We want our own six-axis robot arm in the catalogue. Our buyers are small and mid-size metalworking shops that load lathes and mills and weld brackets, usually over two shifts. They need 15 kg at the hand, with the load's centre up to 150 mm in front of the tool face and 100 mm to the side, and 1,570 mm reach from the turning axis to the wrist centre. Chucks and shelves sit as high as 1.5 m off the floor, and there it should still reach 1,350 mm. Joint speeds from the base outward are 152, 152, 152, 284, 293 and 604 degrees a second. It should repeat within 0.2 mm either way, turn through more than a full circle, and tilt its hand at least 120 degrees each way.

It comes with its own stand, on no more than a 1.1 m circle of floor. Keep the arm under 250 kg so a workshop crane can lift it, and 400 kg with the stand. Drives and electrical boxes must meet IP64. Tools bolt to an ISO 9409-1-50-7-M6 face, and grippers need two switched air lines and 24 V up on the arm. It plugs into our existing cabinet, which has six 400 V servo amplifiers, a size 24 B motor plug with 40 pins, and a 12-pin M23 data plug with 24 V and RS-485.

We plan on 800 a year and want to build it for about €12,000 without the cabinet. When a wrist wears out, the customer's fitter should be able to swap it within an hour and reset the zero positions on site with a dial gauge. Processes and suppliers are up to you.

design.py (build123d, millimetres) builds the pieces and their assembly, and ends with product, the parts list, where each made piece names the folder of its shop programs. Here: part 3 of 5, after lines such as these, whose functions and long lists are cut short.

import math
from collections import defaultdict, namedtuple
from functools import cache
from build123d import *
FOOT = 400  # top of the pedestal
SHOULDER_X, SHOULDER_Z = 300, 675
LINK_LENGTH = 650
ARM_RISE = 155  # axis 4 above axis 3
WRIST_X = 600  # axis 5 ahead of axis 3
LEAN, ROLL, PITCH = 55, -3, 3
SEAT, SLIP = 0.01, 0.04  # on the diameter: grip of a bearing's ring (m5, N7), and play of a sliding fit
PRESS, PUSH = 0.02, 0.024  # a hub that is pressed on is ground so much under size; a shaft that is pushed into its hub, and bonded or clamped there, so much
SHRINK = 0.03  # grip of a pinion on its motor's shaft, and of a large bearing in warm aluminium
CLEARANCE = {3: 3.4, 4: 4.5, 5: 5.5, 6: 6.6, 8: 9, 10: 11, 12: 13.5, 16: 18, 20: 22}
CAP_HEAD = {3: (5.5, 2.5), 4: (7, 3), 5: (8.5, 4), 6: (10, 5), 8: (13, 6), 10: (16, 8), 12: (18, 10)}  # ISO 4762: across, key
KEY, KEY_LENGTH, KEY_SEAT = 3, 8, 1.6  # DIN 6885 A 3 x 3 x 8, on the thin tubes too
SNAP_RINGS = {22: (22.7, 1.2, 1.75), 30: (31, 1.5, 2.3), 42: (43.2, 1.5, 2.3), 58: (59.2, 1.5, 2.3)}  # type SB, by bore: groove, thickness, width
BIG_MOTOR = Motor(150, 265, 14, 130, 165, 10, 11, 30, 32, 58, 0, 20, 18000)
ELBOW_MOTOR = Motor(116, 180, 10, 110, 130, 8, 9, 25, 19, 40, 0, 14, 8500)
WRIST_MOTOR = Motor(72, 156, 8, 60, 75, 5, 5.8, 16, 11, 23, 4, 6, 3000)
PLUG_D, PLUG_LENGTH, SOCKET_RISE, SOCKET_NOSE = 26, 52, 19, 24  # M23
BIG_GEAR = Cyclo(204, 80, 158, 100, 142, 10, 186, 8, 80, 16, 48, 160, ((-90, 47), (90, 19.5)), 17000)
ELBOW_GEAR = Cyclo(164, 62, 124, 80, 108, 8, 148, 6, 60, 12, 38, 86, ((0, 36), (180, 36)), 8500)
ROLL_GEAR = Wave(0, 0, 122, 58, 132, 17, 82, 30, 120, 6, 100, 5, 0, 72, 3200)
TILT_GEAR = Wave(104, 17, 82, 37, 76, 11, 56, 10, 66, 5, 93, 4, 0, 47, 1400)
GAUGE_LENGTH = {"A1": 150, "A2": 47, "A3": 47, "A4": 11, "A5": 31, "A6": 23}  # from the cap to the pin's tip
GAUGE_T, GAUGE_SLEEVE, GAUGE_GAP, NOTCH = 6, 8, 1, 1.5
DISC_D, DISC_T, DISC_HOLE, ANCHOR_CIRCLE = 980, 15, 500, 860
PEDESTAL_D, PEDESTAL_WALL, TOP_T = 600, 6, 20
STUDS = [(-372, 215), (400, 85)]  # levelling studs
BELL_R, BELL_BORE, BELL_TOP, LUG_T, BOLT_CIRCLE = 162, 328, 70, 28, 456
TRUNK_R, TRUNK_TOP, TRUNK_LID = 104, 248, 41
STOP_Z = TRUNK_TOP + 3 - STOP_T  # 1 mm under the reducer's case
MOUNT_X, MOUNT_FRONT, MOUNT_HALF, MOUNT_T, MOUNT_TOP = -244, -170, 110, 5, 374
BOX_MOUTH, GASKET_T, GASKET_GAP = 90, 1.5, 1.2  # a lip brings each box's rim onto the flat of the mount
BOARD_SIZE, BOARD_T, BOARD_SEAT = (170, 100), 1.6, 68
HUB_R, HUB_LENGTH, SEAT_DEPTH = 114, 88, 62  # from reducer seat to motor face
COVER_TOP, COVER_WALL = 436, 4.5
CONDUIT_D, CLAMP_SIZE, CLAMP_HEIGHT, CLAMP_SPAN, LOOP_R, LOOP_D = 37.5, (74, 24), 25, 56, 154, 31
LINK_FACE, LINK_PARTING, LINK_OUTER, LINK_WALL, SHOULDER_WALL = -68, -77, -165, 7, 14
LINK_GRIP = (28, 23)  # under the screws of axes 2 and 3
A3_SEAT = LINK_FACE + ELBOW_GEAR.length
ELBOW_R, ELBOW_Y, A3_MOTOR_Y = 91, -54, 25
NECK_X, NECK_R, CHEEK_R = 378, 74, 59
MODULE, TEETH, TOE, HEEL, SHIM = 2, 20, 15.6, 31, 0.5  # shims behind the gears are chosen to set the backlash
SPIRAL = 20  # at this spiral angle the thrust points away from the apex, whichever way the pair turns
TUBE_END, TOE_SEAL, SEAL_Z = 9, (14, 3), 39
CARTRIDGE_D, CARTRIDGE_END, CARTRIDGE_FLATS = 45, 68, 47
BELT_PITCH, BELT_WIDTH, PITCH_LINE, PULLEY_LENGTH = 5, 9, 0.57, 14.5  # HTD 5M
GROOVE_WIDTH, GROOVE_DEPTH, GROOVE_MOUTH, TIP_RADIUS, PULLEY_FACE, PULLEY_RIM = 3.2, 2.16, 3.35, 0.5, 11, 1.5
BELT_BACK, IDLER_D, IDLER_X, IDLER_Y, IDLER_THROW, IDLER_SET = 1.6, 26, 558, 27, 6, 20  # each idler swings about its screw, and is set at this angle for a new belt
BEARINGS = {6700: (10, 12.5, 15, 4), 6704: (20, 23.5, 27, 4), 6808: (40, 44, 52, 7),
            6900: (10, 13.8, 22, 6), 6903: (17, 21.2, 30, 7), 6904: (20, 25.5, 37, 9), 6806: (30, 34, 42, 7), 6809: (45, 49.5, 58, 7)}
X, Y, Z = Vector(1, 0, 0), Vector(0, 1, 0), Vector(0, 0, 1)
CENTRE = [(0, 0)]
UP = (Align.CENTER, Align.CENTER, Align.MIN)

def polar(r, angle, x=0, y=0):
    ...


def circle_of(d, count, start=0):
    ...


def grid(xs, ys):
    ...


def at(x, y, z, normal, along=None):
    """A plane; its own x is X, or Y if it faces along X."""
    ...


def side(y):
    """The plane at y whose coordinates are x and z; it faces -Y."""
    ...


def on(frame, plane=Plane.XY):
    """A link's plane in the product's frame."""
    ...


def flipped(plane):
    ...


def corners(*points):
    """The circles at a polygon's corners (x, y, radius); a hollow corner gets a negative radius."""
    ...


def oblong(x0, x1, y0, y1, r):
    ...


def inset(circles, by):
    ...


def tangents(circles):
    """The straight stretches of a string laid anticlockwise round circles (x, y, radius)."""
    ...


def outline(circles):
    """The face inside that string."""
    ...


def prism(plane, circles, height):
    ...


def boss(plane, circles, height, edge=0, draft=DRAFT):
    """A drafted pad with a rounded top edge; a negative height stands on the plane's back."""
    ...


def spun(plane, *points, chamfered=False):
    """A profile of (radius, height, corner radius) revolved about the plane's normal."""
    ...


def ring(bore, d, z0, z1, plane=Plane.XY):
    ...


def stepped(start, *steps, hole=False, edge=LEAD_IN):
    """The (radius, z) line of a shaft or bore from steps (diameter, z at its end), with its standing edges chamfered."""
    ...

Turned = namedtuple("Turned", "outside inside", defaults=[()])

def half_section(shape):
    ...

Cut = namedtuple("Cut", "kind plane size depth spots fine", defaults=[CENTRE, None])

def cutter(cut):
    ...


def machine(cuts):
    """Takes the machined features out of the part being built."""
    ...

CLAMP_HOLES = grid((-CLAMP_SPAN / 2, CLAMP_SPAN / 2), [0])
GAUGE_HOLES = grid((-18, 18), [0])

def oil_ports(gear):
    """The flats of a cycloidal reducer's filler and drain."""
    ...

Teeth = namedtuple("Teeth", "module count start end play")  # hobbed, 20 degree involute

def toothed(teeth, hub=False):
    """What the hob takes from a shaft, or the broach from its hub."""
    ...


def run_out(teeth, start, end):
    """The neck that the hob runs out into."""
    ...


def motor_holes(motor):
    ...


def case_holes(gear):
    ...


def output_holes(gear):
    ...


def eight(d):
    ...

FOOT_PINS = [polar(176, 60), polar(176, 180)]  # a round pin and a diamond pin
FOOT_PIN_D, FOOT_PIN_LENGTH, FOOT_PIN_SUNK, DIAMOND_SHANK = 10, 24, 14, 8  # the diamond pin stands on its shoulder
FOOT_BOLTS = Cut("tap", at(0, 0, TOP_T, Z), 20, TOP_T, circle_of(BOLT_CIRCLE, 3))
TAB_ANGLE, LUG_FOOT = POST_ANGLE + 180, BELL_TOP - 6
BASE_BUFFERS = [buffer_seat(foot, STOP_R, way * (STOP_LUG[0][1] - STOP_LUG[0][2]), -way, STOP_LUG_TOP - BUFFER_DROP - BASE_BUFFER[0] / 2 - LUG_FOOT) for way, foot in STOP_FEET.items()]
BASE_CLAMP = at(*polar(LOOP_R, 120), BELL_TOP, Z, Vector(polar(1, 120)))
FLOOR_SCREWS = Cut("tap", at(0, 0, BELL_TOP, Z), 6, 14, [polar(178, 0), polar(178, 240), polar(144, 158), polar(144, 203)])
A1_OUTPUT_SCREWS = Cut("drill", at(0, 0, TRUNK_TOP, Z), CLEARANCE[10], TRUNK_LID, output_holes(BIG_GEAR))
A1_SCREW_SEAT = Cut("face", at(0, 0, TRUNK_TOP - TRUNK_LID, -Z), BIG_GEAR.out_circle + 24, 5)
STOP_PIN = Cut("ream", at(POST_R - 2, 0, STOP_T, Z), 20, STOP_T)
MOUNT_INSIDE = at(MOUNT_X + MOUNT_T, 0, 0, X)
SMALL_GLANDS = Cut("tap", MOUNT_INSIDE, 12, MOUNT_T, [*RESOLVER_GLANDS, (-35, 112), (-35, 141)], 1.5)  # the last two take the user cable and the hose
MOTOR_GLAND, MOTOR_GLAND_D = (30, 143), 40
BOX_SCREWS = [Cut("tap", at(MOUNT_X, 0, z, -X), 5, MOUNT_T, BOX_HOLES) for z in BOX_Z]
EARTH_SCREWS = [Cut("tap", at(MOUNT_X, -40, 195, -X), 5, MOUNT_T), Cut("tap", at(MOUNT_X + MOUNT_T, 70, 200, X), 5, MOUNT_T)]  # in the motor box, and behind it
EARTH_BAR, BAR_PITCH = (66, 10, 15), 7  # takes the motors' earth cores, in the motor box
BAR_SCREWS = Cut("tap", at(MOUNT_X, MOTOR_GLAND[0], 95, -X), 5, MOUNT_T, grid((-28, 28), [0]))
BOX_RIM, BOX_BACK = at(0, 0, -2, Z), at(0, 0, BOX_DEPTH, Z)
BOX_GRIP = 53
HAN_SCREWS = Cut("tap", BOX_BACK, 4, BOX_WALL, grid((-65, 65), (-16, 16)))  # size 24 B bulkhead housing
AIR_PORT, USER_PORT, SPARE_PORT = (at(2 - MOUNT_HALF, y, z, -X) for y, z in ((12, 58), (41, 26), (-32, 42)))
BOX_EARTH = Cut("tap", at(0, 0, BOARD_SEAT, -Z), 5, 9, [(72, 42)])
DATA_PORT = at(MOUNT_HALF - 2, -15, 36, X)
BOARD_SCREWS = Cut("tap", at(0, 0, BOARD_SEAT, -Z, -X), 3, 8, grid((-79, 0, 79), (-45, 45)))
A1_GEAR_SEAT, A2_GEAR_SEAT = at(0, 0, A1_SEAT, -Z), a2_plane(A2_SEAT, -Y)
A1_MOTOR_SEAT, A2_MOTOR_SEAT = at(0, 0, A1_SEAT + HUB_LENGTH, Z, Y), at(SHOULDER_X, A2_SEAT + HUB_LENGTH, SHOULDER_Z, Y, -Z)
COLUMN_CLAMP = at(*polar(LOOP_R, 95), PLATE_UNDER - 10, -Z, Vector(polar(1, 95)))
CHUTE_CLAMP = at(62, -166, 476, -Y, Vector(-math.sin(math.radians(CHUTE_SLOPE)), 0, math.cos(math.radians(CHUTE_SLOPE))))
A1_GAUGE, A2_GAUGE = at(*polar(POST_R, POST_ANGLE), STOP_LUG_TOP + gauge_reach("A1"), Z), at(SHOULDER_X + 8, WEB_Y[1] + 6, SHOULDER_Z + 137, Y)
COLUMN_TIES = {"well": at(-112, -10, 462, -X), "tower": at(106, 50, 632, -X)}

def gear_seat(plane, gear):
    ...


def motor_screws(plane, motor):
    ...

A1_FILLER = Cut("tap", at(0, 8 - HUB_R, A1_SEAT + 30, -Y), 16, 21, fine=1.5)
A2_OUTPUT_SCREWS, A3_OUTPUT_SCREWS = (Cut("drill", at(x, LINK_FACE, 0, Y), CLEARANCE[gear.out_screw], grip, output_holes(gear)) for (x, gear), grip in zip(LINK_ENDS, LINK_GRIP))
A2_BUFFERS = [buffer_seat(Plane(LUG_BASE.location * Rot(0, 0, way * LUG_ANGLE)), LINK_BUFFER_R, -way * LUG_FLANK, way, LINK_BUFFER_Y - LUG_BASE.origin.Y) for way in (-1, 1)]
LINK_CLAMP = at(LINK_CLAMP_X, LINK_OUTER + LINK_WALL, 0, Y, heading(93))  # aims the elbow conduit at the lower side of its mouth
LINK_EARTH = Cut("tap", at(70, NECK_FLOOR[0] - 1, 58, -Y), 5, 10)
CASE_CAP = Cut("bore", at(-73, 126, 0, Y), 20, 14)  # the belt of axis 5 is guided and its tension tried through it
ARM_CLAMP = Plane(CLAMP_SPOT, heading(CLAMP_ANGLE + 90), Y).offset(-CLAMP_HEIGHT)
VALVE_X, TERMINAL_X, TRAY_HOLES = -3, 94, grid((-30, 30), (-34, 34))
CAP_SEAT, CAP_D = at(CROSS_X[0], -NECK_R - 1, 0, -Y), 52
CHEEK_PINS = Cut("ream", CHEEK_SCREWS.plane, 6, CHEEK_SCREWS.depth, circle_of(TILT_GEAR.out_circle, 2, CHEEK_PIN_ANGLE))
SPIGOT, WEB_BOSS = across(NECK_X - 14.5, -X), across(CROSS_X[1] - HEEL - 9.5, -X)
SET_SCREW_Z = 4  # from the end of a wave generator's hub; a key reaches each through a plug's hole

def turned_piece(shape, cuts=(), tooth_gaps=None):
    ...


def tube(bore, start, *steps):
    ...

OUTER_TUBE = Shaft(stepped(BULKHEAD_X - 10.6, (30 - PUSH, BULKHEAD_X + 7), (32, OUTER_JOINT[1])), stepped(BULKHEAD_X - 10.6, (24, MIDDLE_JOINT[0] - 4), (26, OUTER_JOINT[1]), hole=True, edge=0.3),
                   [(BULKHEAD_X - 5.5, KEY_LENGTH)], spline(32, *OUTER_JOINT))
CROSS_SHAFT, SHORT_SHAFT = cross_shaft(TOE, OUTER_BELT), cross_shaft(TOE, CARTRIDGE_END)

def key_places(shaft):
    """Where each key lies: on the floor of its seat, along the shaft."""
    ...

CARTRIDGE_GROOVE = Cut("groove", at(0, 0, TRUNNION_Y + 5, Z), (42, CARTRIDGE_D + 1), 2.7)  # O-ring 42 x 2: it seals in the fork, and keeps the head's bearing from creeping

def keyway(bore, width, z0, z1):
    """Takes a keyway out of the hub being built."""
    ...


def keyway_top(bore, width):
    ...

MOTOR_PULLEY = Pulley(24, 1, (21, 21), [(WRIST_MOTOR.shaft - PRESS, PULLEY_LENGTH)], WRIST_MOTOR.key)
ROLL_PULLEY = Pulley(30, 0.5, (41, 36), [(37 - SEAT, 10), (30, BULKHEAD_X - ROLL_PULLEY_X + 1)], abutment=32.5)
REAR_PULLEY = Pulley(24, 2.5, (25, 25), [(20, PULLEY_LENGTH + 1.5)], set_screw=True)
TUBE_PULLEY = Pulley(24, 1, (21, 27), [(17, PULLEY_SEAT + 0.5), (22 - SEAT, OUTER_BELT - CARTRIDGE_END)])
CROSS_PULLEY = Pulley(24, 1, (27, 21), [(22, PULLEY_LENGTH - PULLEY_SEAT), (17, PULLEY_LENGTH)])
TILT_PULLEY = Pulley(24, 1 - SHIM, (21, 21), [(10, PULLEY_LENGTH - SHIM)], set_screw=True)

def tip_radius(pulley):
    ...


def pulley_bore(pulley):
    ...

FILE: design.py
def pulley_blank(pulley):
    d, end = 2 * tip_radius(pulley), pulley.bores[-1][1]
    hub = [(pulley.hubs[1], end - 1), (pulley.abutment, end)] if pulley.abutment else [(pulley.hubs[1], end)]
    steps = (pulley.hubs[0], pulley.lead), (d + 5, pulley.lead + PULLEY_RIM), (d, pulley.lead + PULLEY_RIM + PULLEY_FACE), *hub
    return Turned(stepped(0, *steps, edge=0.3), stepped(0, *pulley.bores, hole=True, edge=0.3))


def pulley_grooves(pulley):
    """HTD 5M: a round root, flared flanks and rounded tips."""
    r, top, tip = GROOVE_WIDTH / 2, at(0, 0, pulley.lead + PULLEY_RIM + PULLEY_FACE, Z), tip_radius(pulley)
    y = GROOVE_MOUTH / 2 + TIP_RADIUS
    x = math.sqrt((tip + 0.03 - TIP_RADIUS) ** 2 - y ** 2)
    half = [(x + 4, y + 0.1, 0), (x + TIP_RADIUS, y + 0.1, 0), (x, y, -TIP_RADIUS)]
    gap = [(tip - GROOVE_DEPTH + r, 0, r), *((u, -v, size) for u, v, size in half[::-1]), *half]
    return [Cut("pocket", top.rotated((0, 0, 360 * (k + 0.5) / pulley.teeth)), gap, PULLEY_FACE) for k in range(pulley.teeth)]


def pulley_screws(pulley):
    """A set screw's thread, square to the key."""
    return [Cut("tap", at(0, tip_radius(pulley), 9.5, Y), 5, tip_radius(pulley) - pulley_bore(pulley) / 2 + 1)] * pulley.set_screw


def toothed_pulley(pulley):
    with BuildPart() as wheel:
        revolve(half_section(pulley_blank(pulley)), Axis.Z)
        add([groove.plane * cutter(groove) for groove in pulley_grooves(pulley)], mode=Mode.SUBTRACT)
        keyway(pulley_bore(pulley), pulley.key, 0, pulley.bores[-1][1])
        machine(pulley_screws(pulley))
    return wheel.part


def make_motor_pulley():
    return toothed_pulley(MOTOR_PULLEY)


def make_rear_pulley():
    return toothed_pulley(REAR_PULLEY)


def make_roll_pulley():
    return toothed_pulley(ROLL_PULLEY)


def make_tube_pulley():
    return toothed_pulley(TUBE_PULLEY)


def make_cross_pulley():
    return toothed_pulley(CROSS_PULLEY)


def make_tilt_pulley():
    return toothed_pulley(TILT_PULLEY)


COUPLING_LENGTH = 32.5
COUPLING = Turned(stepped(0, (24, COUPLING_LENGTH)), stepped(0, (WRIST_MOTOR.shaft - PRESS, 18.5), (10, COUPLING_LENGTH), hole=True, edge=0.3))


def make_coupling():
    """The motor's key lies at -x, the inner shaft's at +x; that shaft slides in it as the forearm warms."""
    with BuildPart() as sleeve:
        revolve(half_section(COUPLING), Axis.Z)
        keyway(10, KEY, 0, COUPLING_LENGTH)
        with Locations(Rot(0, 0, 180)):
            keyway(WRIST_MOTOR.shaft, WRIST_MOTOR.key, 0, COUPLING_LENGTH)
    return sleeve.part


# ================================================================ Pinions of axes 1 to 3, in their reducers' coordinates
# Each is shrunk onto its motor's plain shaft. Its hardened teeth run in the reducer's oil, and their play takes up the offset of the two pilots.
Pinion = namedtuple("Pinion", "outside inside teeth neck")


def pinion_shape(gear, motor, gap, count):
    """gap: from the reducer's seat to the motor's face. A puller's spindle passes through the small hole."""
    floor = gear.length + gap - motor.reach - 1
    shoulder = min(gear.length - 9.5, floor - 4)
    teeth = Teeth(1, count, shoulder - 28.5, shoulder - 16.5, 0.1)
    inside = stepped(teeth.start, (8, floor), (motor.shaft - SHRINK, gear.input_end), hole=True)
    return Pinion(stepped(teeth.start, (count + 2, shoulder), (gear.input_d - PUSH, gear.input_end), edge=1), [(4, teeth.start), (4, floor), *inside[-3:]], teeth, run_out(teeth, teeth.end, shoulder))


MAIN_PINION, ELBOW_PINION = pinion_shape(BIG_GEAR, BIG_MOTOR, HUB_LENGTH, 34), pinion_shape(ELBOW_GEAR, ELBOW_MOTOR, A3_MOTOR_Y - A3_SEAT, 26)


def make_main_pinion():
    return turned_piece(MAIN_PINION, [MAIN_PINION.neck], toothed(MAIN_PINION.teeth))


def make_elbow_pinion():
    return turned_piece(ELBOW_PINION, [ELBOW_PINION.neck], toothed(ELBOW_PINION.teeth))


# ================================================================ Clamps and gauge holders
CLAMP_PLAN = corners((-CLAMP_SIZE[0] / 2, -CLAMP_HEIGHT, 3), (CLAMP_SIZE[0] / 2, -CLAMP_HEIGHT, 3), (CLAMP_SIZE[0] / 2, 0), (-CLAMP_SIZE[0] / 2, 0))
CLAMP_SPLIT = at(0, 0, CLAMP_SIZE[1] / 2, Y)
CLAMP_BORE = Cut("bore", at(0, 0, CLAMP_SIZE[1], Z), CONDUIT_D - 1, CLAMP_SIZE[1] + 0.5)  # squeezes the conduit's ribs

CLAMP_CUTS = [CLAMP_BORE, Cut("drill", CLAMP_SPLIT, CLEARANCE[6], CLAMP_HEIGHT, CLAMP_HOLES)]
LOOP_CLAMP_CUTS = [CLAMP_BORE._replace(size=LOOP_D - 1), CLAMP_CUTS[1]]  # grips the sleeved cables of axis 1
TAPPED_CLAMP_CUTS = [CLAMP_BORE, Cut("tap", CLAMP_SPLIT, 6, 16, CLAMP_HOLES)]


def clamp_half(cuts):
    with BuildPart() as clamp:
        extrude(outline(CLAMP_PLAN), CLAMP_SIZE[1])
        machine(cuts)
    return clamp.part


def make_conduit_clamp():
    return clamp_half(CLAMP_CUTS)


def make_loop_clamp():
    return clamp_half(LOOP_CLAMP_CUTS)


def make_tapped_clamp():
    return clamp_half(TAPPED_CLAMP_CUTS)


GAUGE_PLAN = oblong(-25, 25, -10, 10, 8)
GAUGE_CUTS = [Cut("drill", at(0, 0, GAUGE_T, Z), CLEARANCE[4], GAUGE_T, GAUGE_HOLES), Cut("tap", at(0, 0, GAUGE_T, Z), 10, GAUGE_T)]


def make_gauge_holder():
    with BuildPart() as holder:
        extrude(outline(GAUGE_PLAN), GAUGE_T)
        machine(GAUGE_CUTS)
    return holder.part


# ================================================================ Bought: servo motors
# A motor stands on its flange at z = 0, with the shaft toward -z and the sockets toward +x.
def motor_rooms(motor):
    """(diameter, from, to) of the brake, the rotor's magnets and the resolver"""
    w, n = motor.width, motor.length
    return [(round(a * w), round(b * n), round(c * n)) for a, b, c in ((0.7, 0.1, 0.24), (0.6, 0.3, 0.72), (0.42, 0.84, 0.95))]


def sockets(motor):
    """The mouths of the power and the resolver socket: they face sideways on the big motor, and the flange on the others."""
    x, z = motor.width / 2 + SOCKET_RISE, motor.length - 24
    if motor is BIG_MOTOR:
        return [at(x, SOCKET_NOSE, z - back, Y) for back in (34, 0)]
    return [at(x, y, z - SOCKET_NOSE, -Z) for y in (-15, 15)]


def motor_stator(motor):
    half, end = motor.width / 2, motor.length

    def octagon(flat, diagonal):
        a = diagonal * math.sqrt(2) - flat
        return corners(*((x, y, 2) for x, y in ((flat, -a), (flat, a), (a, flat), (-a, flat), (-flat, a), (-flat, -a), (-a, -flat), (a, -flat))))

    flute = motor.circle / 2 - CAP_HEAD[motor.screw][0] / 2 - 0.8
    with BuildPart() as stator:
        extrude(outline(octagon(half, motor.circle / 2 + 1.2 * motor.screw)), motor.plate)
        extrude(outline(octagon(half - 1.5, flute - 1.5)), end - 3)
        for z0, z1 in ((0, 0.68 * end), (0.68 * end + 2, end)):
            add(boss(at(0, 0, round(z0), Z), octagon(half - 0.3, flute), round(z1) - round(z0), draft=0.1))
        for angle in (90, 180, 270):  # shallow flutes along the flats
            with Locations(Rot(0, 0, angle) * Pos(half, 0, motor.plate + 6)), GridLocations(0, 0.4 * half, 1, 2):
                Box(2.6, 2, round(0.55 * end), align=UP, mode=Mode.SUBTRACT)
        add(boss(at(0, 0, end, Z), [(0, 0, 17)], motor.cap, 2, 4))
        head, spots = CAP_HEAD[max(3, motor.screw // 2)], circle_of(2 * flute - motor.screw, 4, 45)  # the end cap's screws, in their notches
        machine([Cut("drill", at(0, 0, end, Z), head[0] + 3, 12, spots)])
        add([ring(head[1], head[0], end - 12, end - 8, at(x, y, 0, Z)) for x, y in spots])
        for mouth in sockets(motor):
            knee = mouth.offset(-SOCKET_NOSE).origin
            add([boss(at(half - 2, knee.Y, knee.Z, X), oblong(-13.5, 13.5, -13.5, 13.5, 7), SOCKET_RISE + 16, 5, 0.5), ring(0, 23, -SOCKET_NOSE, 0, mouth)])
        add(spun(Plane.XY, (0, -3.5), *stepped(-3.5, (motor.pilot - SLIP, 1)), (0, 1)))
        add([ring(0, motor.shaft + 0.1, -4, round(0.96 * end)), *(ring(0, d + 1, z0 - 1, z1 + 1) for d, z0, z1 in motor_rooms(motor))], mode=Mode.SUBTRACT)
        machine([Cut("drill", at(0, 0, motor.plate, Z), motor.hole, motor.plate, motor_holes(motor))])
    return stator.part


def motor_rotor(motor):
    d, z0, z1 = motor_rooms(motor)[1]
    with BuildPart() as rotor:
        revolve(half_section(tube(0, -motor.reach, (motor.shaft, z0 - 0.8), (d, z1 + 0.8), (motor.shaft, round(0.95 * motor.length)))), Axis.Z)
        if motor.key:
            with Locations((0, 0, 2 - motor.reach)):
                Box(keyway_top(motor.shaft, motor.key) - 0.4, motor.key - SLIP, motor.reach - 8, align=(Align.MIN, Align.CENTER, Align.MIN))
    return rotor.part


def sleeve(bore, d, z0, z1):
    with BuildPart() as piece:
        add(ring(bore, d, z0, z1))
    return piece.part


def motor_insert(motor, room):
    """The brake (room 0) or the resolver (room 2)."""
    d, z0, z1 = motor_rooms(motor)[room]
    return sleeve(motor.shaft + 1, d + 1, z0 - 1, z1 + 1)


PLUG_NUT = Cut("tap", at(0, 0, -8, -Z), 23, 8, fine=1)


def make_motor_plug():
    return turned_piece(tube(0, -8, (PLUG_D, 14), (23, 40), (20, PLUG_LENGTH)), [PLUG_NUT])


# ================================================================ Bought: reducers
# A reducer's output face lies at z = 0, and its input toward +z.
def cyclo_bearings(gear):
    """Bore, the diameter between the rings, outside, and where the two main bearings lie."""
    return gear.out_d - 22, gear.out_d - 9, gear.out_d + 8, [(z, z + 11) for z in (2.5 * gear.out_screw + 1, gear.length - 22)]


END_PORTS = Cut("tap", at(0, 0, BIG_GEAR.length, Z), 10, 9, circle_of(100, 2), 1)  # open where the reducer stands upright: oil runs down one, and air up the other


def port_threads(gear):
    return [Cut("tap", port, 10, 8, fine=1) for port in oil_ports(gear)] + [END_PORTS] * (gear is BIG_GEAR)


def cyclo_case(gear):
    _, _, race, (front, rear) = cyclo_bearings(gear)
    inside = [(gear.out_d + 10, 13), (race, front[1]), (race - 12, rear[0]), (race, gear.length - 9), (gear.input_d + 14, gear.length)]
    grip, seat = gear.bolt - 2 * gear.screw, at(0, 0, gear.length, Z)
    return turned_piece(Turned(stepped(4, (gear.d - SLIP, gear.length)), stepped(4, *inside, hole=True, edge=0)),
                        [Cut("drill", seat, CLEARANCE[gear.screw], grip, case_holes(gear)), Cut("groove", seat, (gear.out_d - 8.7, gear.out_d - 3.3), 1.6),
                         Cut("drill", seat.offset(-grip), CAP_HEAD[gear.screw][0] + 1, 20, case_holes(gear)), *port_threads(gear),
                         *(cut for port in oil_ports(gear) for cut in (Cut("face", port, 16, 2), Cut("drill", port, 7, 26)))])


def output_threads(gear):
    return [Cut("tap", at(0, 0, 0, -Z), gear.out_screw, 2 * gear.out_screw, output_holes(gear))]


def cyclo_output(gear):
    bore, _, _, (front, rear) = cyclo_bearings(gear)
    return turned_piece(tube(0, -5, (gear.pilot - SLIP, 0), (gear.out_d, front[0]), (bore, rear[1])),
                        [*output_threads(gear), Cut("drill", at(0, 0, rear[1], Z), gear.input_d + 0.1, rear[1] - 15),
                         Cut("drill", at(0, 0, 39.2, Z), gear.input_d + 17, 18.4)])


def cyclo_input(gear, pinion):
    """The eccentric shaft, with inner teeth for the motor's pinion."""
    end = pinion.neck.plane.origin.Z - 1.5
    with BuildPart() as shaft:
        revolve(half_section(tube(0, 15.2, (gear.input_d, end))), Axis.Z)
        add([ring(0, gear.input_d + 14, 0, 9, at(x, 0, z, Z)) for x, z in ((1.3, 21), (-1.3, 30))])  # the two eccentrics
        machine([Cut("bore", at(0, 0, end, Z), pinion.teeth.count + 3, end - pinion.teeth.end)])
        add(toothed(pinion.teeth._replace(start=pinion.teeth.start - 2), hub=True), mode=Mode.SUBTRACT)
    return shaft.part


def cyclo_race(gear, outer):
    sizes = cyclo_bearings(gear)
    return sleeve(sizes[outer], sizes[outer + 1], 0, 11)


def wave_bearing(gear):
    """Bore, the diameter between the rings, outside, and the two faces of the crossed-roller bearing."""
    width = min(13, round(gear.cup_d / 5))
    return gear.cup_d, gear.cup_d + width - 2, gear.cup_d + 2 * width - 4, gear.plate + 1, gear.plate + 1 + width


def input_bearing(gear):
    return 6900 if gear.flange else 6808


def input_bearings(gear):
    """Their sizes, and where they lie: one in the output's hub for the end of the input shaft, and in the hollow unit a second in the case."""
    sizes = BEARINGS[input_bearing(gear)]
    return sizes, [wave_bearing(gear)[4] - sizes[3]] + [gear.length - 3] * (not gear.flange)


ROLL_CASE_SCREWS = Cut("tap", at(0, 0, ROLL_GEAR.length, Z), 5, 11, circle_of(ROLL_GEAR.circle, 12))


def wave_case(gear):
    _, _, race, front, rear = wave_bearing(gear)
    inside = [(race, rear), (race - 4, rear + 1), (gear.cup_d + 0.1, gear.length - 3), (gear.bore + 10.1, gear.length) if gear.flange else (input_bearings(gear)[0][2], gear.length + 4)]
    if not gear.flange:
        return turned_piece(Turned(stepped(front, (gear.out_circle - 12, front + 6), (gear.body_d, gear.length), (70 - SLIP, gear.length + 4)), stepped(front, *inside, hole=True, edge=0)),
                            [ROLL_CASE_SCREWS, Cut("drill", ROLL_CASE_SCREWS.plane, 24, gear.length, eight(gear.out_d))])  # flutes let the output's screws pass
    seat, holes = at(0, 0, gear.flange, Z), circle_of(gear.circle, 12)
    return turned_piece(Turned(stepped(3, (gear.flange_d - SLIP, gear.flange), (gear.body_d - SLIP, gear.length)), stepped(3, (gear.out_d + 7, 8.5), (gear.out_d + 1, front), *inside, hole=True, edge=0)),
                        [Cut("drill", seat, CLEARANCE[4], 8, holes), Cut("drill", seat.offset(-8), 7.6, 8, holes)])


def wave_threads(gear):
    return [Cut("tap", at(0, 0, 0, -Z), gear.out_screw, gear.plate, circle_of(gear.out_circle, 8, 22.5 * bool(gear.pilot)))]


def wave_output(gear):
    """Output flange and flexspline."""
    rear, end = wave_bearing(gear)[4], gear.length - 4
    nose = [(gear.pilot - SLIP, 0)] if gear.pilot else []
    cuts = [Cut("drill", at(0, 0, end, Z), gear.cup_d - 2, 7.2), Cut("drill", at(0, 0, end, Z), gear.cup_d - 5, end - rear)]
    (_, race, seat, _), (floor, *_) = input_bearings(gear)
    cuts += [Cut("drill", at(0, 0, end, Z), seat, end - floor), Cut("drill", at(0, 0, floor, Z), race + 4, 1)]
    if gear.flange:
        cuts += wave_threads(gear) + [Cut("ream", at(0, 0, 0, -Z), CHEEK_PINS.size, 10, CHEEK_PINS.spots)] * (gear is TILT_GEAR)
    else:
        face = at(0, 0, 0, -Z)
        cuts += [Cut("drill", face, CLEARANCE[gear.out_screw], gear.plate, eight(gear.out_circle)), Cut("bore", face, 50, NECK_X - SPIGOT.origin.X + 0.2), Cut("drill", face, 28, end),
                 Cut("notch", at(gear.out_d / 2, 0, gear.plate / 2, X, Z), gear.plate + 2, NOTCH)]
    return turned_piece(tube(0, -3 * bool(nose), *nose, (gear.out_d, gear.plate), (gear.cup_d, end)), cuts)


def generator_screw(gear):
    return Cut("tap", at(0, gear.bore / 2 + 5, gear.hub - SET_SCREW_Z, Y), 5, 6)


def wave_generator(gear):
    start, hub = gear.length - 13, gear.bore + 10
    with BuildPart() as cam:
        revolve(half_section(tube(gear.bore, start, (hub, gear.length - 11), (gear.cup_d - 2.1, gear.length - 3.2), (hub, gear.hub))), Axis.Z)
        keyway(gear.bore, KEY, start, gear.hub)
        machine([generator_screw(gear)])
    return cam.part


def hollow_generator(gear):
    """Splined to order for the outer tube; the middle stub's rear bearing runs in its bore."""
    start, hub, mouth = input_bearings(gear)[1][0], gear.bore + 10, gear.hub - 14
    shape = Turned(stepped(start, (hub, gear.length - 11), (gear.cup_d - 2.1, gear.length - 4), (hub, gear.hub)), stepped(start, (BEARINGS[6704][2], mouth), (gear.bore, gear.hub), hole=True, edge=1.5))
    return turned_piece(shape, tooth_gaps=toothed(OUTER_TUBE.spline._replace(start=mouth, end=gear.hub), hub=True))


def wave_race(gear, outer):
    sizes = wave_bearing(gear)
    return sleeve(sizes[outer], sizes[outer + 1], *sizes[3:])


# ================================================================ Bought: gears, belts, bearings, fasteners and fittings
@cache
def mitre_teeth(hand):
    """Spiral 45 degree teeth, drawn to the apex from involutes on the back cone."""
    pitch = MODULE * TEETH / 2
    cone, pressure = pitch * math.sqrt(2), math.radians(20)

    def flank(rise, tooth, way, z):
        angle = math.acos(min(1, cone * math.cos(pressure) / (cone + rise)))
        half = (math.pi * MODULE / 2 - 0.12) / (2 * cone) + math.tan(pressure) - pressure - math.tan(angle) + angle
        r = z * (cone + rise) / (cone - rise)
        twist = hand * math.tan(math.radians(SPIRAL)) * math.log(math.hypot(r, z) / cone)
        return *polar(r, 360 * tooth / TEETH + math.degrees(way * half + twist) * math.sqrt(2)), z

    def rim(z):
        rises, edges = (-1.25 * MODULE, 0, 1.1 * MODULE), []
        for k in range(TEETH):
            up, down = ([flank(rise, k, way, z) for rise in rises] for way in (-1, 1))
            edges += [Edge.make_three_point_arc(*up), Edge.make_line(up[2], down[2]), Edge.make_three_point_arc(*down[::-1]), Edge.make_line(down[0], flank(rises[0], k + 1, -1, z))]
        return Wire(edges)

    teeth = Solid.make_loft([rim(z) for z in (13, 17, 21.5, 26)])
    return teeth & spun(Plane.XY, (0, TOE), (13.1, TOE), (15.35, 13.35), (21.4, 18.6), (16, 24), (0, 24))


MITRE_HUB = {10: 18, 17: 26}


def mitre_gear(bore, hand):
    """One of a lapped stock pair, bored and keyed to order"""
    with BuildPart() as gear:
        add([mitre_teeth(hand), ring(0, MITRE_HUB[bore], 20, HEEL - SHIM)])
        Hole(bore / 2)
        keyway(bore, KEY, 0, HEEL)
    return gear.part


def belt(first, second, centres, idler=0):
    """Lies on the pulleys' tips; idler: the side that one presses on. Its teeth are drawn on the free spans only"""
    wheels = [(0, 0, tip_radius(first)), (centres, 0, tip_radius(second))]
    if idler:
        wheels.insert(1 + (idler > 0), (*polar(-IDLER_THROW, -idler * IDLER_SET, centres + IDLER_X - WRIST_X, idler * IDLER_Y), -IDLER_D / 2 - BELT_BACK))
    with BuildPart() as band:
        with BuildSketch():
            add(outline(inset(wheels, -BELT_BACK)))
            add(outline(wheels), mode=Mode.SUBTRACT)
            for a, b in tangents(wheels):
                with Locations([Vector(a) + (Vector(b) - Vector(a)).normalized() * s for s in range(14, int(math.dist(a, b)) - 13, BELT_PITCH)]):
                    Circle(1.5)
        extrude(amount=BELT_WIDTH)
    return band.part


def make_idler_hub():
    """A key in its socket turns it about the screw, which then clamps it."""
    top = at(0, 0, 10, Z)
    return turned_piece(tube(0, 0, (19, 10)), [Cut("drill", top, CLEARANCE[4], 10, [(IDLER_THROW, 0)]), Cut("pocket", top, corners(*circle_of(4.6, 6)), 5, [(-3, 0)])])


def bearing_ring(number, outer):
    bore, d, width = *BEARINGS[number][outer:outer + 2], BEARINGS[number][3]
    return turned_piece(Turned(stepped(0, (d, width), edge=0.3), stepped(0, (bore, width), hole=True, edge=0.3)))


def input_ring(gear, outer):
    """A ring of a strain wave reducer's input bearing; the row of balls is drawn on the inner one."""
    number = input_bearing(gear)
    bore, race, _, width = BEARINGS[number]
    with BuildPart() as piece:
        add(bearing_ring(number, outer))
        with Locations((0, 0, width / 2)):
            Torus(race / 2, (race - bore) / 5 + 0.02 * outer, mode=Mode.SUBTRACT if outer else Mode.ADD)
    return piece.part


def cap_screw(d, length):
    head, key = CAP_HEAD[d]
    with BuildPart() as screw:
        add(spun(Plane.XY, (0, -length), (d / 2 - 0.4, -length), (d / 2, 0.4 - length), (d / 2, 0), (head / 2, 0), (head / 2, 0.9 * d), (head / 2 - 0.1 * d, d), (0, d)))
        with BuildSketch(Plane.XY.offset(d)):
            RegularPolygon(key / 2, 6, major_radius=False)
        extrude(amount=-0.55 * d, mode=Mode.SUBTRACT)
    return screw.part


def make_set_screw():
    return turned_piece(Turned([(1.9, -5), (2.5, -4.4), (2.5, 0)]), [Cut("pocket", Plane.XY, corners(*circle_of(2.9, 6)), 2)])


PULL_THREAD = Cut("tap", at(0, 0, 30, Z), 4, 6)


def make_cheek_pin():
    return turned_piece(tube(0, 0, (CHEEK_PINS.size + SEAT, 30)), [PULL_THREAD])  # m6


def make_diamond_pin():
    """Where it enters the reducer it is relieved toward the round pin, so that it only sets the angle."""
    with BuildPart() as pin:
        revolve(half_section(tube(0, 0, (CHEEK_PINS.size - SLIP, 10), (CHEEK_PINS.size + SEAT, 30))), Axis.Z)
        machine([PULL_THREAD])
        add([prism(Plane.XY.rotated((0, 0, angle)), corners((0.5, 3.2), (2, 0), (0.5, -3.2), (4, -3.2), (4, 3.2)), 10) for angle in (0, 180)], mode=Mode.SUBTRACT)
    return pin.part


def make_foot_diamond_pin():
    """Where it enters the base it is relieved toward the round pin, as the aluminium foot grows more than the steel pedestal"""
    with BuildPart() as pin:
        revolve(half_section(tube(0, 0, (DIAMOND_SHANK + PRESS, FOOT_PIN_SUNK), (FOOT_PIN_D - 2 * SLIP, FOOT_PIN_LENGTH))), Axis.Z)
        with BuildSketch(Plane.XY.offset(FOOT_PIN_SUNK)), PolarLocations(0, 2):
            add(outline(corners((0.75, 5.2), (4.2, 0), (0.75, -5.2), (6, -5.2), (6, 5.2))))
        extrude(amount=FOOT_PIN_LENGTH - FOOT_PIN_SUNK, mode=Mode.SUBTRACT)
    return pin.part


def make_foot_bolt():
    with BuildPart() as bolt:
        with BuildSketch():
            RegularPolygon(15, 6, major_radius=False)
        extrude(amount=12.5)
        add(ring(0, 20, -50, 0))
    return bolt.part


def make_key(length):
    with BuildPart() as key:
        with BuildSketch():
            SlotOverall(length, KEY)
        extrude(amount=KEY)
    return key.part


def o_ring(bore):
    with BuildPart() as seal:
        Torus(bore / 2 + 1, 1)
    return seal.part


def lip_seal(shaft, bore, z0, z1):
    """Drawn free, with its lip under the shaft's size."""
    r, gap, lip = shaft / 2, (bore - shaft) / 2, min(3, 0.6 * (z1 - z0))
    section = [(0.3, z0), (1, z0), (1, z1), (0.75, z1), (0.75, z1 - 1), (0.35, z1 - 1), (0.35, z1), (0.1, z1), (-0.15, z1 - lip / 2), (-0.15, z1 - lip)]
    with BuildPart() as seal:
        add(spun(Plane.XY, *((r + share * gap, z) for share, z in section)))
    return seal.part


def buffer(size, stud):
    """Solid polyurethane, cast onto a steel stud; drawn as one"""
    return turned_piece(tube(0, -stud[1], (stud[0], 0), size))


def open_ring(bore, d, thickness, gap):
    with BuildPart() as clip:
        add(ring(bore, d, 0, thickness))
        Box(d, gap, thickness, align=(Align.MIN, Align.CENTER, Align.MIN), mode=Mode.SUBTRACT)
    return clip.part


def snap_ring(bore):
    groove, thickness, width = SNAP_RINGS[bore]
    return open_ring(groove - 2 * width, groove, thickness, 6)


def gauge_cartridge(length):
    """A sprung pin in a sleeve, under a slotted cap; drawn as one with the pin back"""
    body = stepped(2 - length, (3, min(5 - length, -8.5)), (GAUGE_SLEEVE - SEAT, -5), (10, 0), (22, 6.5), edge=0.3)
    return turned_piece(Turned([(0.4, -length), *body[1:]]), [Cut("pocket", at(0, 0, 6.5, Z), oblong(-12, 12, -1, 1, 0), 1.5)])


PIPE_THREAD = Cut("tap", at(0, 0, 55, Z), 10, 8, fine=1)


def make_oil_pipe():
    return turned_piece(tube(6, -7, (10, 0), (14, PIPE_THREAD.plane.origin.Z)), [PIPE_THREAD])


def hexagon(flats, z0, z1):
    return prism(at(0, 0, z0, Z), corners(*circle_of(flats / math.cos(math.pi / 6), 6)), z1 - z0)


def cable_gland(thread, reach, flats, height, grip):
    """Drawn closed on its cable."""
    with BuildPart() as gland:
        revolve(half_section(tube(0, -reach, (thread, 0), (flats - 1, height))), Axis.Z)
        add([hexagon(flats, 0, 3.5), hexagon(flats, 7, height - 3)])
        machine([Cut("drill", at(0, 0, -reach, -Z), d, depth) for d, depth in ((grip, reach + height), (thread - 5, reach + 6))])
    return gland.part


GLAND_NUT = Cut("tap", at(0, 0, 5, Z), MOTOR_GLAND_D, 5, fine=1.5)


def make_gland_nut():
    with BuildPart() as nut:
        add(hexagon(46, 0, GLAND_NUT.depth))
        machine([GLAND_NUT])
    return nut.part


BAR_ENTRY = at(0, -EARTH_BAR[1] / 2, 9, -Y)


def make_earth_bar():
    ways, top = [(BAR_PITCH * (k - 2.5), 0) for k in range(6)], at(0, 0, EARTH_BAR[2], Z)
    with BuildPart() as bar:
        Box(*EARTH_BAR, align=UP)
        add([ring(2, 5.5, 0, 2, at(x, y, EARTH_BAR[2], Z)) for x, y in ways])  # heads of the clamping screws
        machine([Cut("drill", BAR_ENTRY, 3.5, 8, ways), Cut("drill", top, CLEARANCE[5], EARTH_BAR[2], BAR_SCREWS.spots)])
    return bar.part


def make_blind_plug():
    return turned_piece(tube(0, -8, (20, 0), (27, 4)), [Cut("pocket", at(0, 0, 4, Z), oblong(-8, 8, -1, 1, 0), 2)])


def make_case_cap():
    return turned_piece(tube(0, -7, (CASE_CAP.size + 0.8, 0), (26, 2)), [Cut("drill", at(0, 0, -7, -Z), CASE_CAP.size - 4, 7)])


def make_oil_plug():
    return turned_piece(tube(0, -7, (10, 0), (14, 4)), [Cut("pocket", at(0, 0, 4, Z), corners(*circle_of(5.8, 6)), 4)])


def make_filler_plug():
    return turned_piece(tube(0, -8, (A1_FILLER.size, 0)), [Cut("pocket", Plane.XY, corners(*circle_of(9.2, 6)), 4)])


def make_neck_cap():
    """A steel cup whose rubber coat of 1 mm is squeezed by a fifth; drawn as all rubber"""
    return turned_piece(tube(0, -8, (CAP_D + 0.4, 0), (57, 2)), [Cut("drill", at(0, 0, -8, -Z), CAP_D - 2.6, 8)])


def make_grommet():
    """Slit, so that it opens round the leads."""
    return turned_piece(tube(36, -COVER_WALL - 2, (45.5, -COVER_WALL), (43.2, 0), (50, 2)), [Cut("pocket", at(0, 0, 2, Z), oblong(-26, 0, -0.25, 0.25, 0), COVER_WALL + 4)])


TIE_SADDLE = Vector(13, 0, 8)


def make_tie_mount():
    with BuildPart() as mount:
        extrude(outline(oblong(-7, 19.5, -7, 7, 3)), 3.5)
        extrude(outline(oblong(7.5, 18.5, -5, 5, 1)), TIE_SADDLE.Z)
        with Locations((TIE_SADDLE.X, 0, 3.5)):
            Box(6, 10, 2.5, align=UP, mode=Mode.SUBTRACT)
        Hole(CLEARANCE[4] / 2)
    return mount.part


def make_motor_socket():
    with BuildPart() as socket:
        extrude(outline(oblong(-71, 71, -22, 22, 4)), 5)
        extrude(outline(oblong(-59, 59, -21, 21, 5)), 14)
        extrude(outline(oblong(-54, 54, -17, 17, 5)), -14)
        machine([Cut("pocket", at(0, 0, 14, Z), oblong(-56, 56, -18, 18, 3), 8), Cut("drill", at(0, 0, 5, Z), CLEARANCE[4], 5, HAN_SCREWS.spots)])
        with Locations((0, 0, 6)), GridLocations(9, 8, 10, 4):
            Cylinder(1.25, 7, align=UP)
    return socket.part


def make_round_socket():
    return turned_piece(tube(0, -14, (20, 0), (27, 5), (23, 22)), [Cut("drill", at(0, 0, 22, Z), 19, 12)])


def make_air_coupling():
    """A stop cock with its lever, and an elbow with the coupling's plug."""
    with BuildPart() as cock:
        revolve(half_section(tube(0, -14, (16, 0), (23, 7), (20, 36), (22, 58))), Axis.Z)
        add([ring(0, 13, 0, 32, at(0, 0, 47, -Y)), ring(0, 9, 0, 15, at(0, 0, 22, Y)), prism(at(0, 13, 22, Y), oblong(-6, 52, -6, 6, 4), 4)])
        machine([Cut("drill", at(0, 0, -14, -Z), 4, 64), Cut("drill", at(0, -32, 47, -Y), 5, 34)])
    return cock.part


GLAND_Y, LID_SCREWS = 50.5, grid((-42, 42), (-47, 47))
TRAY_THREADS = Cut("tap", at(0, 0, 0, -Z), 4, 8, TRAY_HOLES)


def make_terminal_box():
    with BuildPart() as box:
        extrude(outline(oblong(-49, 49, -54, 54, 4)), 50)
        extrude(outline(oblong(-50, 50, -55, 55, 5)), 43)
        add(boss(at(0, 0, 44, Z), oblong(-50, 50, -55, 55, 5), 14, 2))
        add([boss(at(50, y, 20, X), [(0, 0, 9)], 20, 3, 4) for y in (-36, 0, 36)])  # cable glands
        add([boss(at(-46, y, 10, -X), [(0, 0, 4)], 12, 1) for y in (-GLAND_Y, GLAND_Y)])  # glands of the valve leads
        machine([Cut("drill", side(-55), 15, 4, [(10, 22)]), Cut("drill", at(0, 55, 22, Y), 15, 4, grid((-18, 18), [0])), TRAY_THREADS,
                 Cut("drill", at(0, 0, 58, Z), 9, 5, LID_SCREWS)])
        add([ring(2.5, 7, 53, 56, at(x, y, 0, Z)) for x, y in LID_SCREWS])
    return box.part


def make_valve_block():
    with BuildPart() as valve:
        extrude(outline(oblong(-46, 46, -46, 46, 3)), 12)
        for y in (-26, 26):
            add(prism(at(0, y, 12, Z), oblong(0, 45, -18, 18, 2), 31))  # valve
            add(prism(at(0, y, 12, Z), oblong(-44, -2, -15, 15, 3), 29))  # solenoid
            add(boss(at(0, y, 41, Z), oblong(-32, -3, -14, 14, 3), 27, 2))  # its plug
            add([ring(0, 13, 0, 18, at(-30, y, 57, -X)), ring(0, 13, 43, 60, at(34, y, 0, Z))])
        extrude(outline(oblong(-44, -12, -54, -40, 2)), 5)
        add([prism(Plane.XY, oblong(-46, -10, -60, -50, 2), 36), boss(at(-36, -60, 24, -Y), [(0, 0, 8)], 6, 2)])  # pressure regulator and its knob
        machine([TRAY_THREADS])
    return valve.part


# ================================================================ Where each copy goes, and in what order
BASE = Pos(0, 0, FOOT)
LINK = BASE * Pos(SHOULDER_X, 0, SHOULDER_Z) * Rot(0, -90 - LEAN, 0)
ARM = Pos((LINK * Pos(LINK_LENGTH, 0, 0)).position + Z * ARM_RISE)
FORK = ARM * Rot(ROLL, 0, 0)
HEAD = FORK * Pos(WRIST_X, 0, 0) * Rot(0, -PITCH, 0)

PLACES, BODIES, JOINS, SCREWS = defaultdict(list), defaultdict(list, base=[]), [], {}


def place(name, body, plane):
    PLACES[name].append(plane.location)
    BODIES[body].append(f"{name}-{len(PLACES[name])}")
    return BODIES[body][-1]


def put(copies, way=None, travel=40):
    step = {"put": [copies] if isinstance(copies, str) else list(copies)}
    return step if way is None else {**step, "from": way, "travel": travel}


def fit(name, body, plane, travel=40, to=None, join="press"):
    """Places a copy on a plane, from the side that the plane faces."""
    copy = place(name, body, plane)
    if to:
        JOINS.append([copy, to, join])
    return put(copy, plane.z_dir, travel)


def by_way_of(step, *moves):
    """The same step, with further moves on the way out."""
    return {"put": step["put"], "path": [step["from"] * step["travel"], *moves]}


def group(name, *steps):
    return {"group": name, "steps": list(steps)}


def screw_in(body, plane, spots, d, length, kind="Screw"):
    """Cap screws with their heads on a plane; all but the earth screws are set with thread lock."""
    name = f"{kind} M{d}x{length}"
    SCREWS[name] = {"bought": f"ISO4762 M{d}x{length}", "finish": ORANGE if kind == "Painted screw" else "blackened steel"}
    return put([place(name, body, Plane(plane.location * Pos(*spot))) for spot in spots], plane.z_dir, length + 2)


def fasten(body, frame, cut, grip, length, kind="Screw"):
    """Cap screws into tapped holes, through so much grip."""
    return screw_in(body, on(frame, cut.plane).offset(grip), cut.spots, cut.size, length, kind)


def washers(body, plane, spots, name):
    return put([place(name, body, Plane(plane.location * Pos(*spot))) for spot in spots], plane.z_dir, 6)


def set_screw(body, frame, cut, bore):
    """Its tip bears on the shaft in the hub's bore."""
    return fit("Set screw", body, on(frame.location, cut.plane.offset((bore - PUSH) / 2 + 5 - cut.plane.origin.Y)), 14)


EARTHS = {}


def earth_screw(name, body, frame, cut, out, *way_in):
    """Clamps a ring terminal on a bare spot; out: the way that the wire leaves."""
    seat = Plane(frame * cut.plane.location * Pos(*cut.spots[0]))
    steps = [fit("Earth lock washer", body, seat, 10), fasten(body, frame, cut, 0.6, 8, "Earth screw")]
    EARTHS[name] = {"on": steps[1]["put"][0], "by": "ring M5", "at": seat.origin, "out": on(frame, at(0, 0, 0, out)).z_dir, "row": seat.z_dir}
    return [by_way_of(step, *way_in) for step in steps]


def bearing(number, plane, shaft, housing, joins=("press", None)):
    """Both rings of a ball bearing, of which only one is pressed; shaft and housing are (body, copy)."""
    rings = [place(f"Bearing {number} {name}", body, plane) for name, (body, _) in (("inner", shaft), ("outer", housing))]
    JOINS.extend([copy, seat, join] for copy, (_, seat), join in zip(rings, (shaft, housing), joins) if join)
    return rings


def ring_behind(bore, housing, face, travel):
    """The snap ring that takes a bearing's thrust."""
    return fit(f"Snap ring {bore}", housing[0], face, travel, housing[1], "snap")


def seal_in(size, housing, back, way, travel=20):
    """A shaft seal whose lip faces as the plane of its back does."""
    copy = place(f"Shaft seal {size}", housing[0], back)
    JOINS.append([copy, housing[1], "press"])
    return put(copy, way, travel)


def key_in(shaft, shape, plane, end):
    return fit("Key" if shape.keys[end][1] == KEY_LENGTH else "Long key", shaft[0], on(plane.location, key_places(shape)[end]), 4)


def gear_on(bore, shaft, apex, key, travel, *way_in, kind="Mitre gear"):
    """Shim, key and gear; the gear is pushed on by hand with retaining compound."""
    shim, gear = place(f"Shim {bore}", shaft[0], apex.offset(HEEL - SHIM)), place(f"{kind} {bore}", shaft[0], apex)
    JOINS.append([gear, shaft[1], "glue"])
    path = [apex.z_dir * -travel, *way_in]
    return [{"put": [shim], "path": path}, by_way_of(key, *path), {"put": [gear], "path": path}]


MOTORS, REDUCERS, PLUGS, IDLERS = {}, {}, {}, {}


def servo(axis, size, motor, body, seat, rotor_body=None, rotor_seat=None):
    """The four parts of one servo motor, and the plugs that will go on it."""
    stator, brake, resolver = (place(f"{size} motor {part}", body, seat) for part in ("stator", "brake", "resolver"))
    MOTORS[axis] = [stator, place(f"{size} motor rotor", rotor_body or f"{axis} rotor", rotor_seat or seat)]
    PLUGS[axis] = [(place("Motor plug", body, on(seat.location, mouth)), on(seat.location, mouth)) for mouth in sockets(motor)]
    return [*MOTORS[axis], brake, resolver]


def oil_plugs(body, ports, pipe):
    """Filler and drain; a pipe leads the filler out through a thick wall."""
    filler, drain = ports
    return [*([fit("Oil pipe", body, filler, 62)] if pipe else []), fit("Oil plug", body, on(filler.location, PIPE_THREAD.plane) if pipe else filler, 24), fit("Oil plug", body, drain, 24)]


def main_drive(axis, size, gear, motor, frame, seat, motor_seat, bodies, output):
    """A cycloidal reducer and its motor on the two sides of one housing; bodies: the housing's and the output's."""
    housing, driven = bodies
    face, flange = flipped(on(frame, seat).offset(gear.length)), on(frame, motor_seat)
    turning = Plane(face.origin, flange.x_dir, face.z_dir)
    parts = [place(f"{size} reducer input", f"{axis} rotor", turning), place(f"{size} reducer output", driven, output)]
    parts += [place(f"{size} reducer {part}", housing, face) for part in ("case", "output seal", "input seal")]
    parts += [place(f"{size} reducer bearing {part}", body, face.offset(z)) for z, _ in cyclo_bearings(gear)[3] for part, body in (("inner", driven), ("outer", housing))]
    REDUCERS[axis] = parts
    if axis == "A1":
        closures = [fit("Filler plug", housing, on(frame, A1_FILLER.plane), 20), fit("Motor O-ring", housing, flange.offset(-0.8), 220)]
    else:
        closures = [fit("Oil plug", housing, Plane(face.location * Pos(*spot, gear.length)), 100) for spot in END_PORTS.spots if gear is BIG_GEAR]
    return [put(place(f"{size} O-ring", housing, face.offset(gear.length - 0.8)), -face.z_dir, 70), put(parts, -face.z_dir, gear.input_end),
            fasten(housing, frame, gear_seat(seat, gear)[1], gear.bolt - 2 * gear.screw, gear.bolt, "Painted screw"),
            *oil_plugs(housing, [on(face.location, port) for port in oil_ports(gear)], pipe=gear is ELBOW_GEAR), *closures,
            group(f"{axis} motor", put(servo(axis, size, motor, housing, flange)), hub_on(f"{size} pinion", (f"{axis} rotor", MOTORS[axis][1]), turning, -face.z_dir, "press")),
            put(f"@{axis} motor", flange.z_dir, 220), fasten(housing, frame, motor_screws(motor_seat, motor), motor.plate, motor.bolt)]


def wave_unit(axis, size, gear, case, output, generator):
    """The parts of a strain wave reducer; case, output and generator are (body, plane)."""
    parts = [("wave generator", generator), ("flexspline", output), ("case", case), ("bearing inner", output), ("bearing outer", case)] + [("output seal", case)] * bool(gear.flange)
    for z, (body, plane) in zip(input_bearings(gear)[1], (output, case)):
        parts += [("input bearing inner", (generator[0], plane.offset(z))), ("input bearing outer", (body, plane.offset(z)))]
    REDUCERS[axis] = [place(f"{size} reducer {part}", *where) for part, where in parts]
    return REDUCERS[axis]


def gauge(axis, body, frame, plane):
    """The sleeve finds its reamed hole before the holder's screws are tightened."""
    seat = on(frame, plane)
    return [fit("Gauge holder", body, seat, 20), fit(f"Gauge cartridge {GAUGE_LENGTH[axis]}", body, seat.offset(GAUGE_T), GAUGE_LENGTH[axis] + 2),
            screw_in(body, seat.offset(GAUGE_T), GAUGE_HOLES, 4, 12, "Painted screw")]


CLAMPS = {}


def clamp(name, body, seat, length, wall=None):
    """Two halves on a seat. With a wall, the screws come through it from behind into a tapped half."""
    middle, along = seat.offset(CLAMP_HEIGHT).origin, seat.y_dir
    plain = "Loop clamp" if name in ("floor", "plate") else "Conduit clamp"
    halves = [place(piece, body, Plane(middle + along * (way * CLAMP_SIZE[1] / 2), seat.x_dir, along * -way)) for piece, way in ((plain, 1), ("Tapped clamp" if wall else plain, -1))]
    CLAMPS[name] = {"by": halves[0], "at": middle, "along": along}
    heads = flipped(seat).offset(wall) if wall else seat.offset(2 * CLAMP_HEIGHT)
    return halves, screw_in(body, heads, CLAMP_HOLES, 6, length)


def open_clamp(name, body, seat, length, *way_in):
    """The inner half slides in along the harness."""
    (inner, outer), screws = clamp(name, body, seat, length)
    return [by_way_of(step, *way_in) for step in (put(inner, -seat.y_dir, 30), put(outer, seat.z_dir, 60), screws)]


TIES = {}


def tie_mounts(body, frame, seats, bundles):
    """A screwed mount on each seat, for a bundle of the given diameter."""
    steps = []
    for (name, seat), d in zip(seats.items(), bundles):
        seat = on(frame, seat)
        steps += [fit("Tie mount", body, seat, 12), screw_in(body, seat.offset(3.5), CENTRE, 4, 10)]
        TIES[name] = {"tie": steps[-2]["put"][0], "at": seat.from_local_coords(TIE_SADDLE + Z * (d / 2)), "along": seat.x_dir}
    return steps

def pedestal_steps():
    top = Plane.XY.offset(FOOT - TOP_T)
    pin_line = (Vector(FOOT_PINS[0]) - Vector(FOOT_PINS[1])).normalized()
    return [put(place("Floor disc", "base", Plane.XY)), fit("Pedestal shell", "base", Plane.XY.offset(DISC_T), to="Floor disc-1", join="weld"),  # MIG
            fit("Pedestal top", "base", top, to="Pedestal shell-1", join="weld"),
            *(fit("Levelling stud", "base", at(x, y, 50, Z)) for x, y in STUDS),
            *(fit(name, "base", at(x, y, FOOT - FOOT_PIN_SUNK, Z, pin_line), to="Pedestal top-1") for name, (x, y) in zip(("Foot pin", "Foot diamond pin"), FOOT_PINS))]


def base_steps():
    foot, output, inside = on(BASE), on(BASE, at(0, 0, TRUNK_TOP, Z)), on(BASE, MOUNT_INSIDE)
    stop, lid, entry = on(BASE, at(0, 0, STOP_Z, Z, Vector(polar(1, TAB_ANGLE)))), on(BASE, A1_SCREW_SEAT.plane), Plane(inside.location * Pos(*MOTOR_GLAND))
    return [
        group("mount", put(place("Drum floor", "base", foot.offset(BELL_TOP))), fit("Box mount", "base", foot, to="Drum floor-1", join="weld"),  # MIG
              fit("Motor gland", "base", entry, 20), fit("Gland nut", "base", flipped(entry).offset(MOUNT_T), 20),
              *(fit("Small gland", "base", Plane(inside.location * Pos(*spot)), 12) for spot in SMALL_GLANDS.spots),
              fit("Earth bar", "base", on(BASE, BAR_SCREWS.plane)), fasten("base", BASE, BAR_SCREWS, EARTH_BAR[2], 20, "Earth screw")),  # on a masked, bare strip
        group("column", put(place("Column", "column", foot)), *tie_mounts("column", BASE, COLUMN_TIES, (16, 16)), *gauge("A1", "column", BASE, A1_GAUGE),
              *main_drive("A1", "Main", BIG_GEAR, BIG_MOTOR, BASE, A1_GEAR_SEAT, A1_MOTOR_SEAT, ("column", "base"), output)),
        group("trailing stop", put(place("Trailing stop", "trailing stop", stop)), fit("Stop pin", "trailing stop", on(stop.location, STOP_PIN.plane), 30, "Trailing stop-1")),
        group("base", put(place("Base", "base", foot)), put("@mount", Z, 200), fasten("base", BASE, FLOOR_SCREWS, MOUNT_T, 16),
              *(fit("Base buffer", "base", on(BASE, cut.plane), 16) for cut in BASE_BUFFERS), put("@trailing stop", Z), put("@column", Z, 140),
              washers("base", lid, A1_OUTPUT_SCREWS.spots, "Washer M10"), screw_in("base", lid.offset(2), A1_OUTPUT_SCREWS.spots, 10, 60)),
        put("@base", Z), *(fit(name, "base", at(x, y, FOOT + LUG_T + z, Z), 55) for name, z in (("Foot washer", 0), ("Foot bolt", 3)) for x, y in FOOT_BOLTS.spots)]


LOWER_BOX, UPPER_BOX = (BASE * cut.plane.offset(GASKET_GAP).location for cut in BOX_SCREWS)


def box_steps():
    return [
        group("motor box", put(place("Motor box", "base", on(LOWER_BOX))), fit("Motor socket", "base", on(LOWER_BOX, BOX_BACK)), fasten("base", LOWER_BOX, HAN_SCREWS, 5, 10),
              fit("Air coupling", "base", on(LOWER_BOX, AIR_PORT)), fit("Round socket", "base", on(LOWER_BOX, USER_PORT)), fit("Blind plug", "base", on(LOWER_BOX, SPARE_PORT)),
              *earth_screw("box", "base", LOWER_BOX, BOX_EARTH, -X)),
        group("data box", put(place("Data box", "base", on(UPPER_BOX))), fit("Resolver board", "base", on(UPPER_BOX, BOARD_SCREWS.plane), 80),
              fasten("base", UPPER_BOX, BOARD_SCREWS, BOARD_T, 8), fit("Round socket", "base", on(UPPER_BOX, DATA_PORT))),
        *earth_screw("mount", "base", BASE, EARTH_SCREWS[0], Y), *(fit("Box gasket", "base", on(BASE, cut.plane)) for cut in BOX_SCREWS),
        put("@motor box", -X), put("@data box", -X), *(fasten("base", BASE, cut, BOX_GRIP + GASKET_GAP, 60) for cut in BOX_SCREWS)]


def link_steps():
    output = on(LINK, A2_OUTPUT_SCREWS.plane)
    floor = flipped(output).offset(LINK_GRIP[0])
    return [
        *main_drive("A2", "Main", BIG_GEAR, BIG_MOTOR, BASE, A2_GEAR_SEAT, A2_MOTOR_SEAT, ("column", "link arm"), output), *gauge("A2", "column", BASE, A2_GAUGE),
        group("link arm", put(place("Link arm", "link arm", on(LINK))), *(fit("Large buffer", "link arm", on(LINK, cut.plane), 16) for cut in A2_BUFFERS)),
        put("@link arm", -Y, 130), washers("link arm", floor, A2_OUTPUT_SCREWS.spots, "Painted washer M10"), screw_in("link arm", floor.offset(2), A2_OUTPUT_SCREWS.spots, 10, 45, "Painted screw")]


def clamp_steps():
    """The harness lies in place; the clamps are closed round it from the base upward."""
    steps = [*open_clamp("floor", "base", on(BASE, BASE_CLAMP).offset(MOUNT_T), 65), *open_clamp("plate", "column", on(BASE, COLUMN_CLAMP), 60, Z * -10, Y * 150),
             *open_clamp("chute", "column", on(BASE, CHUTE_CLAMP), 60)]
    halves, screws = clamp("link", "link arm", on(LINK, LINK_CLAMP), 45, LINK_WALL - 1)
    return [*steps, *(put(half, -on(LINK).x_dir, 300) for half in halves), screws, *open_clamp("elbow", "forearm", on(ARM, ARM_CLAMP), 60),
            *earth_screw("base", "base", BASE, EARTH_SCREWS[1], -Z, X * 80, Y * 200), *earth_screw("link arm", "link arm", LINK, LINK_EARTH, X)]


def cartridge(name, body, piece, shape, seat, turned):
    """A shaft with its mitre gear, a seal and two bearings in a cartridge; seat and turned: the cartridge's and the shaft's plane at the apex."""
    housing, shaft, out = ("fork", place("Bearing cartridge", "fork", seat)), (body, place(piece, body, turned)), seat.z_dir
    steps = group(name, put(housing[1]), seal_in("20x26x4", housing, flipped(seat.offset(SEAL_Z + 4)), -out), put(bearing(6903, seat.offset(HEEL), shaft, housing), -out), put(shaft[1], out, 65),
                  put(bearing(6903, seat.offset(CARTRIDGE_END - 7), shaft, housing), out), *([fit("Spacer", body, turned)] if shape is CROSS_SHAFT else []),
                  *([seal_in("10x14x3", shaft, flipped(seat.offset(TUBE_END + TOE_SEAL[1])), -out)] if shape.inside else []),
                  key_in(shaft, shape, turned, 1), *gear_on(17, shaft, turned, key_in(shaft, shape, turned, 0), 30),
                  put(place("Cartridge O-ring", "fork", seat.offset(CARTRIDGE_GROOVE.plane.origin.Z - CARTRIDGE_GROOVE.depth / 2)), -out, 48))
    return shaft, steps


def hub_on(name, shaft, plane, way, join=None):
    copy = place(name, shaft[0], plane)
    JOINS.extend([[copy, shaft[1], join]] * bool(join))
    return put(copy, way, 60)
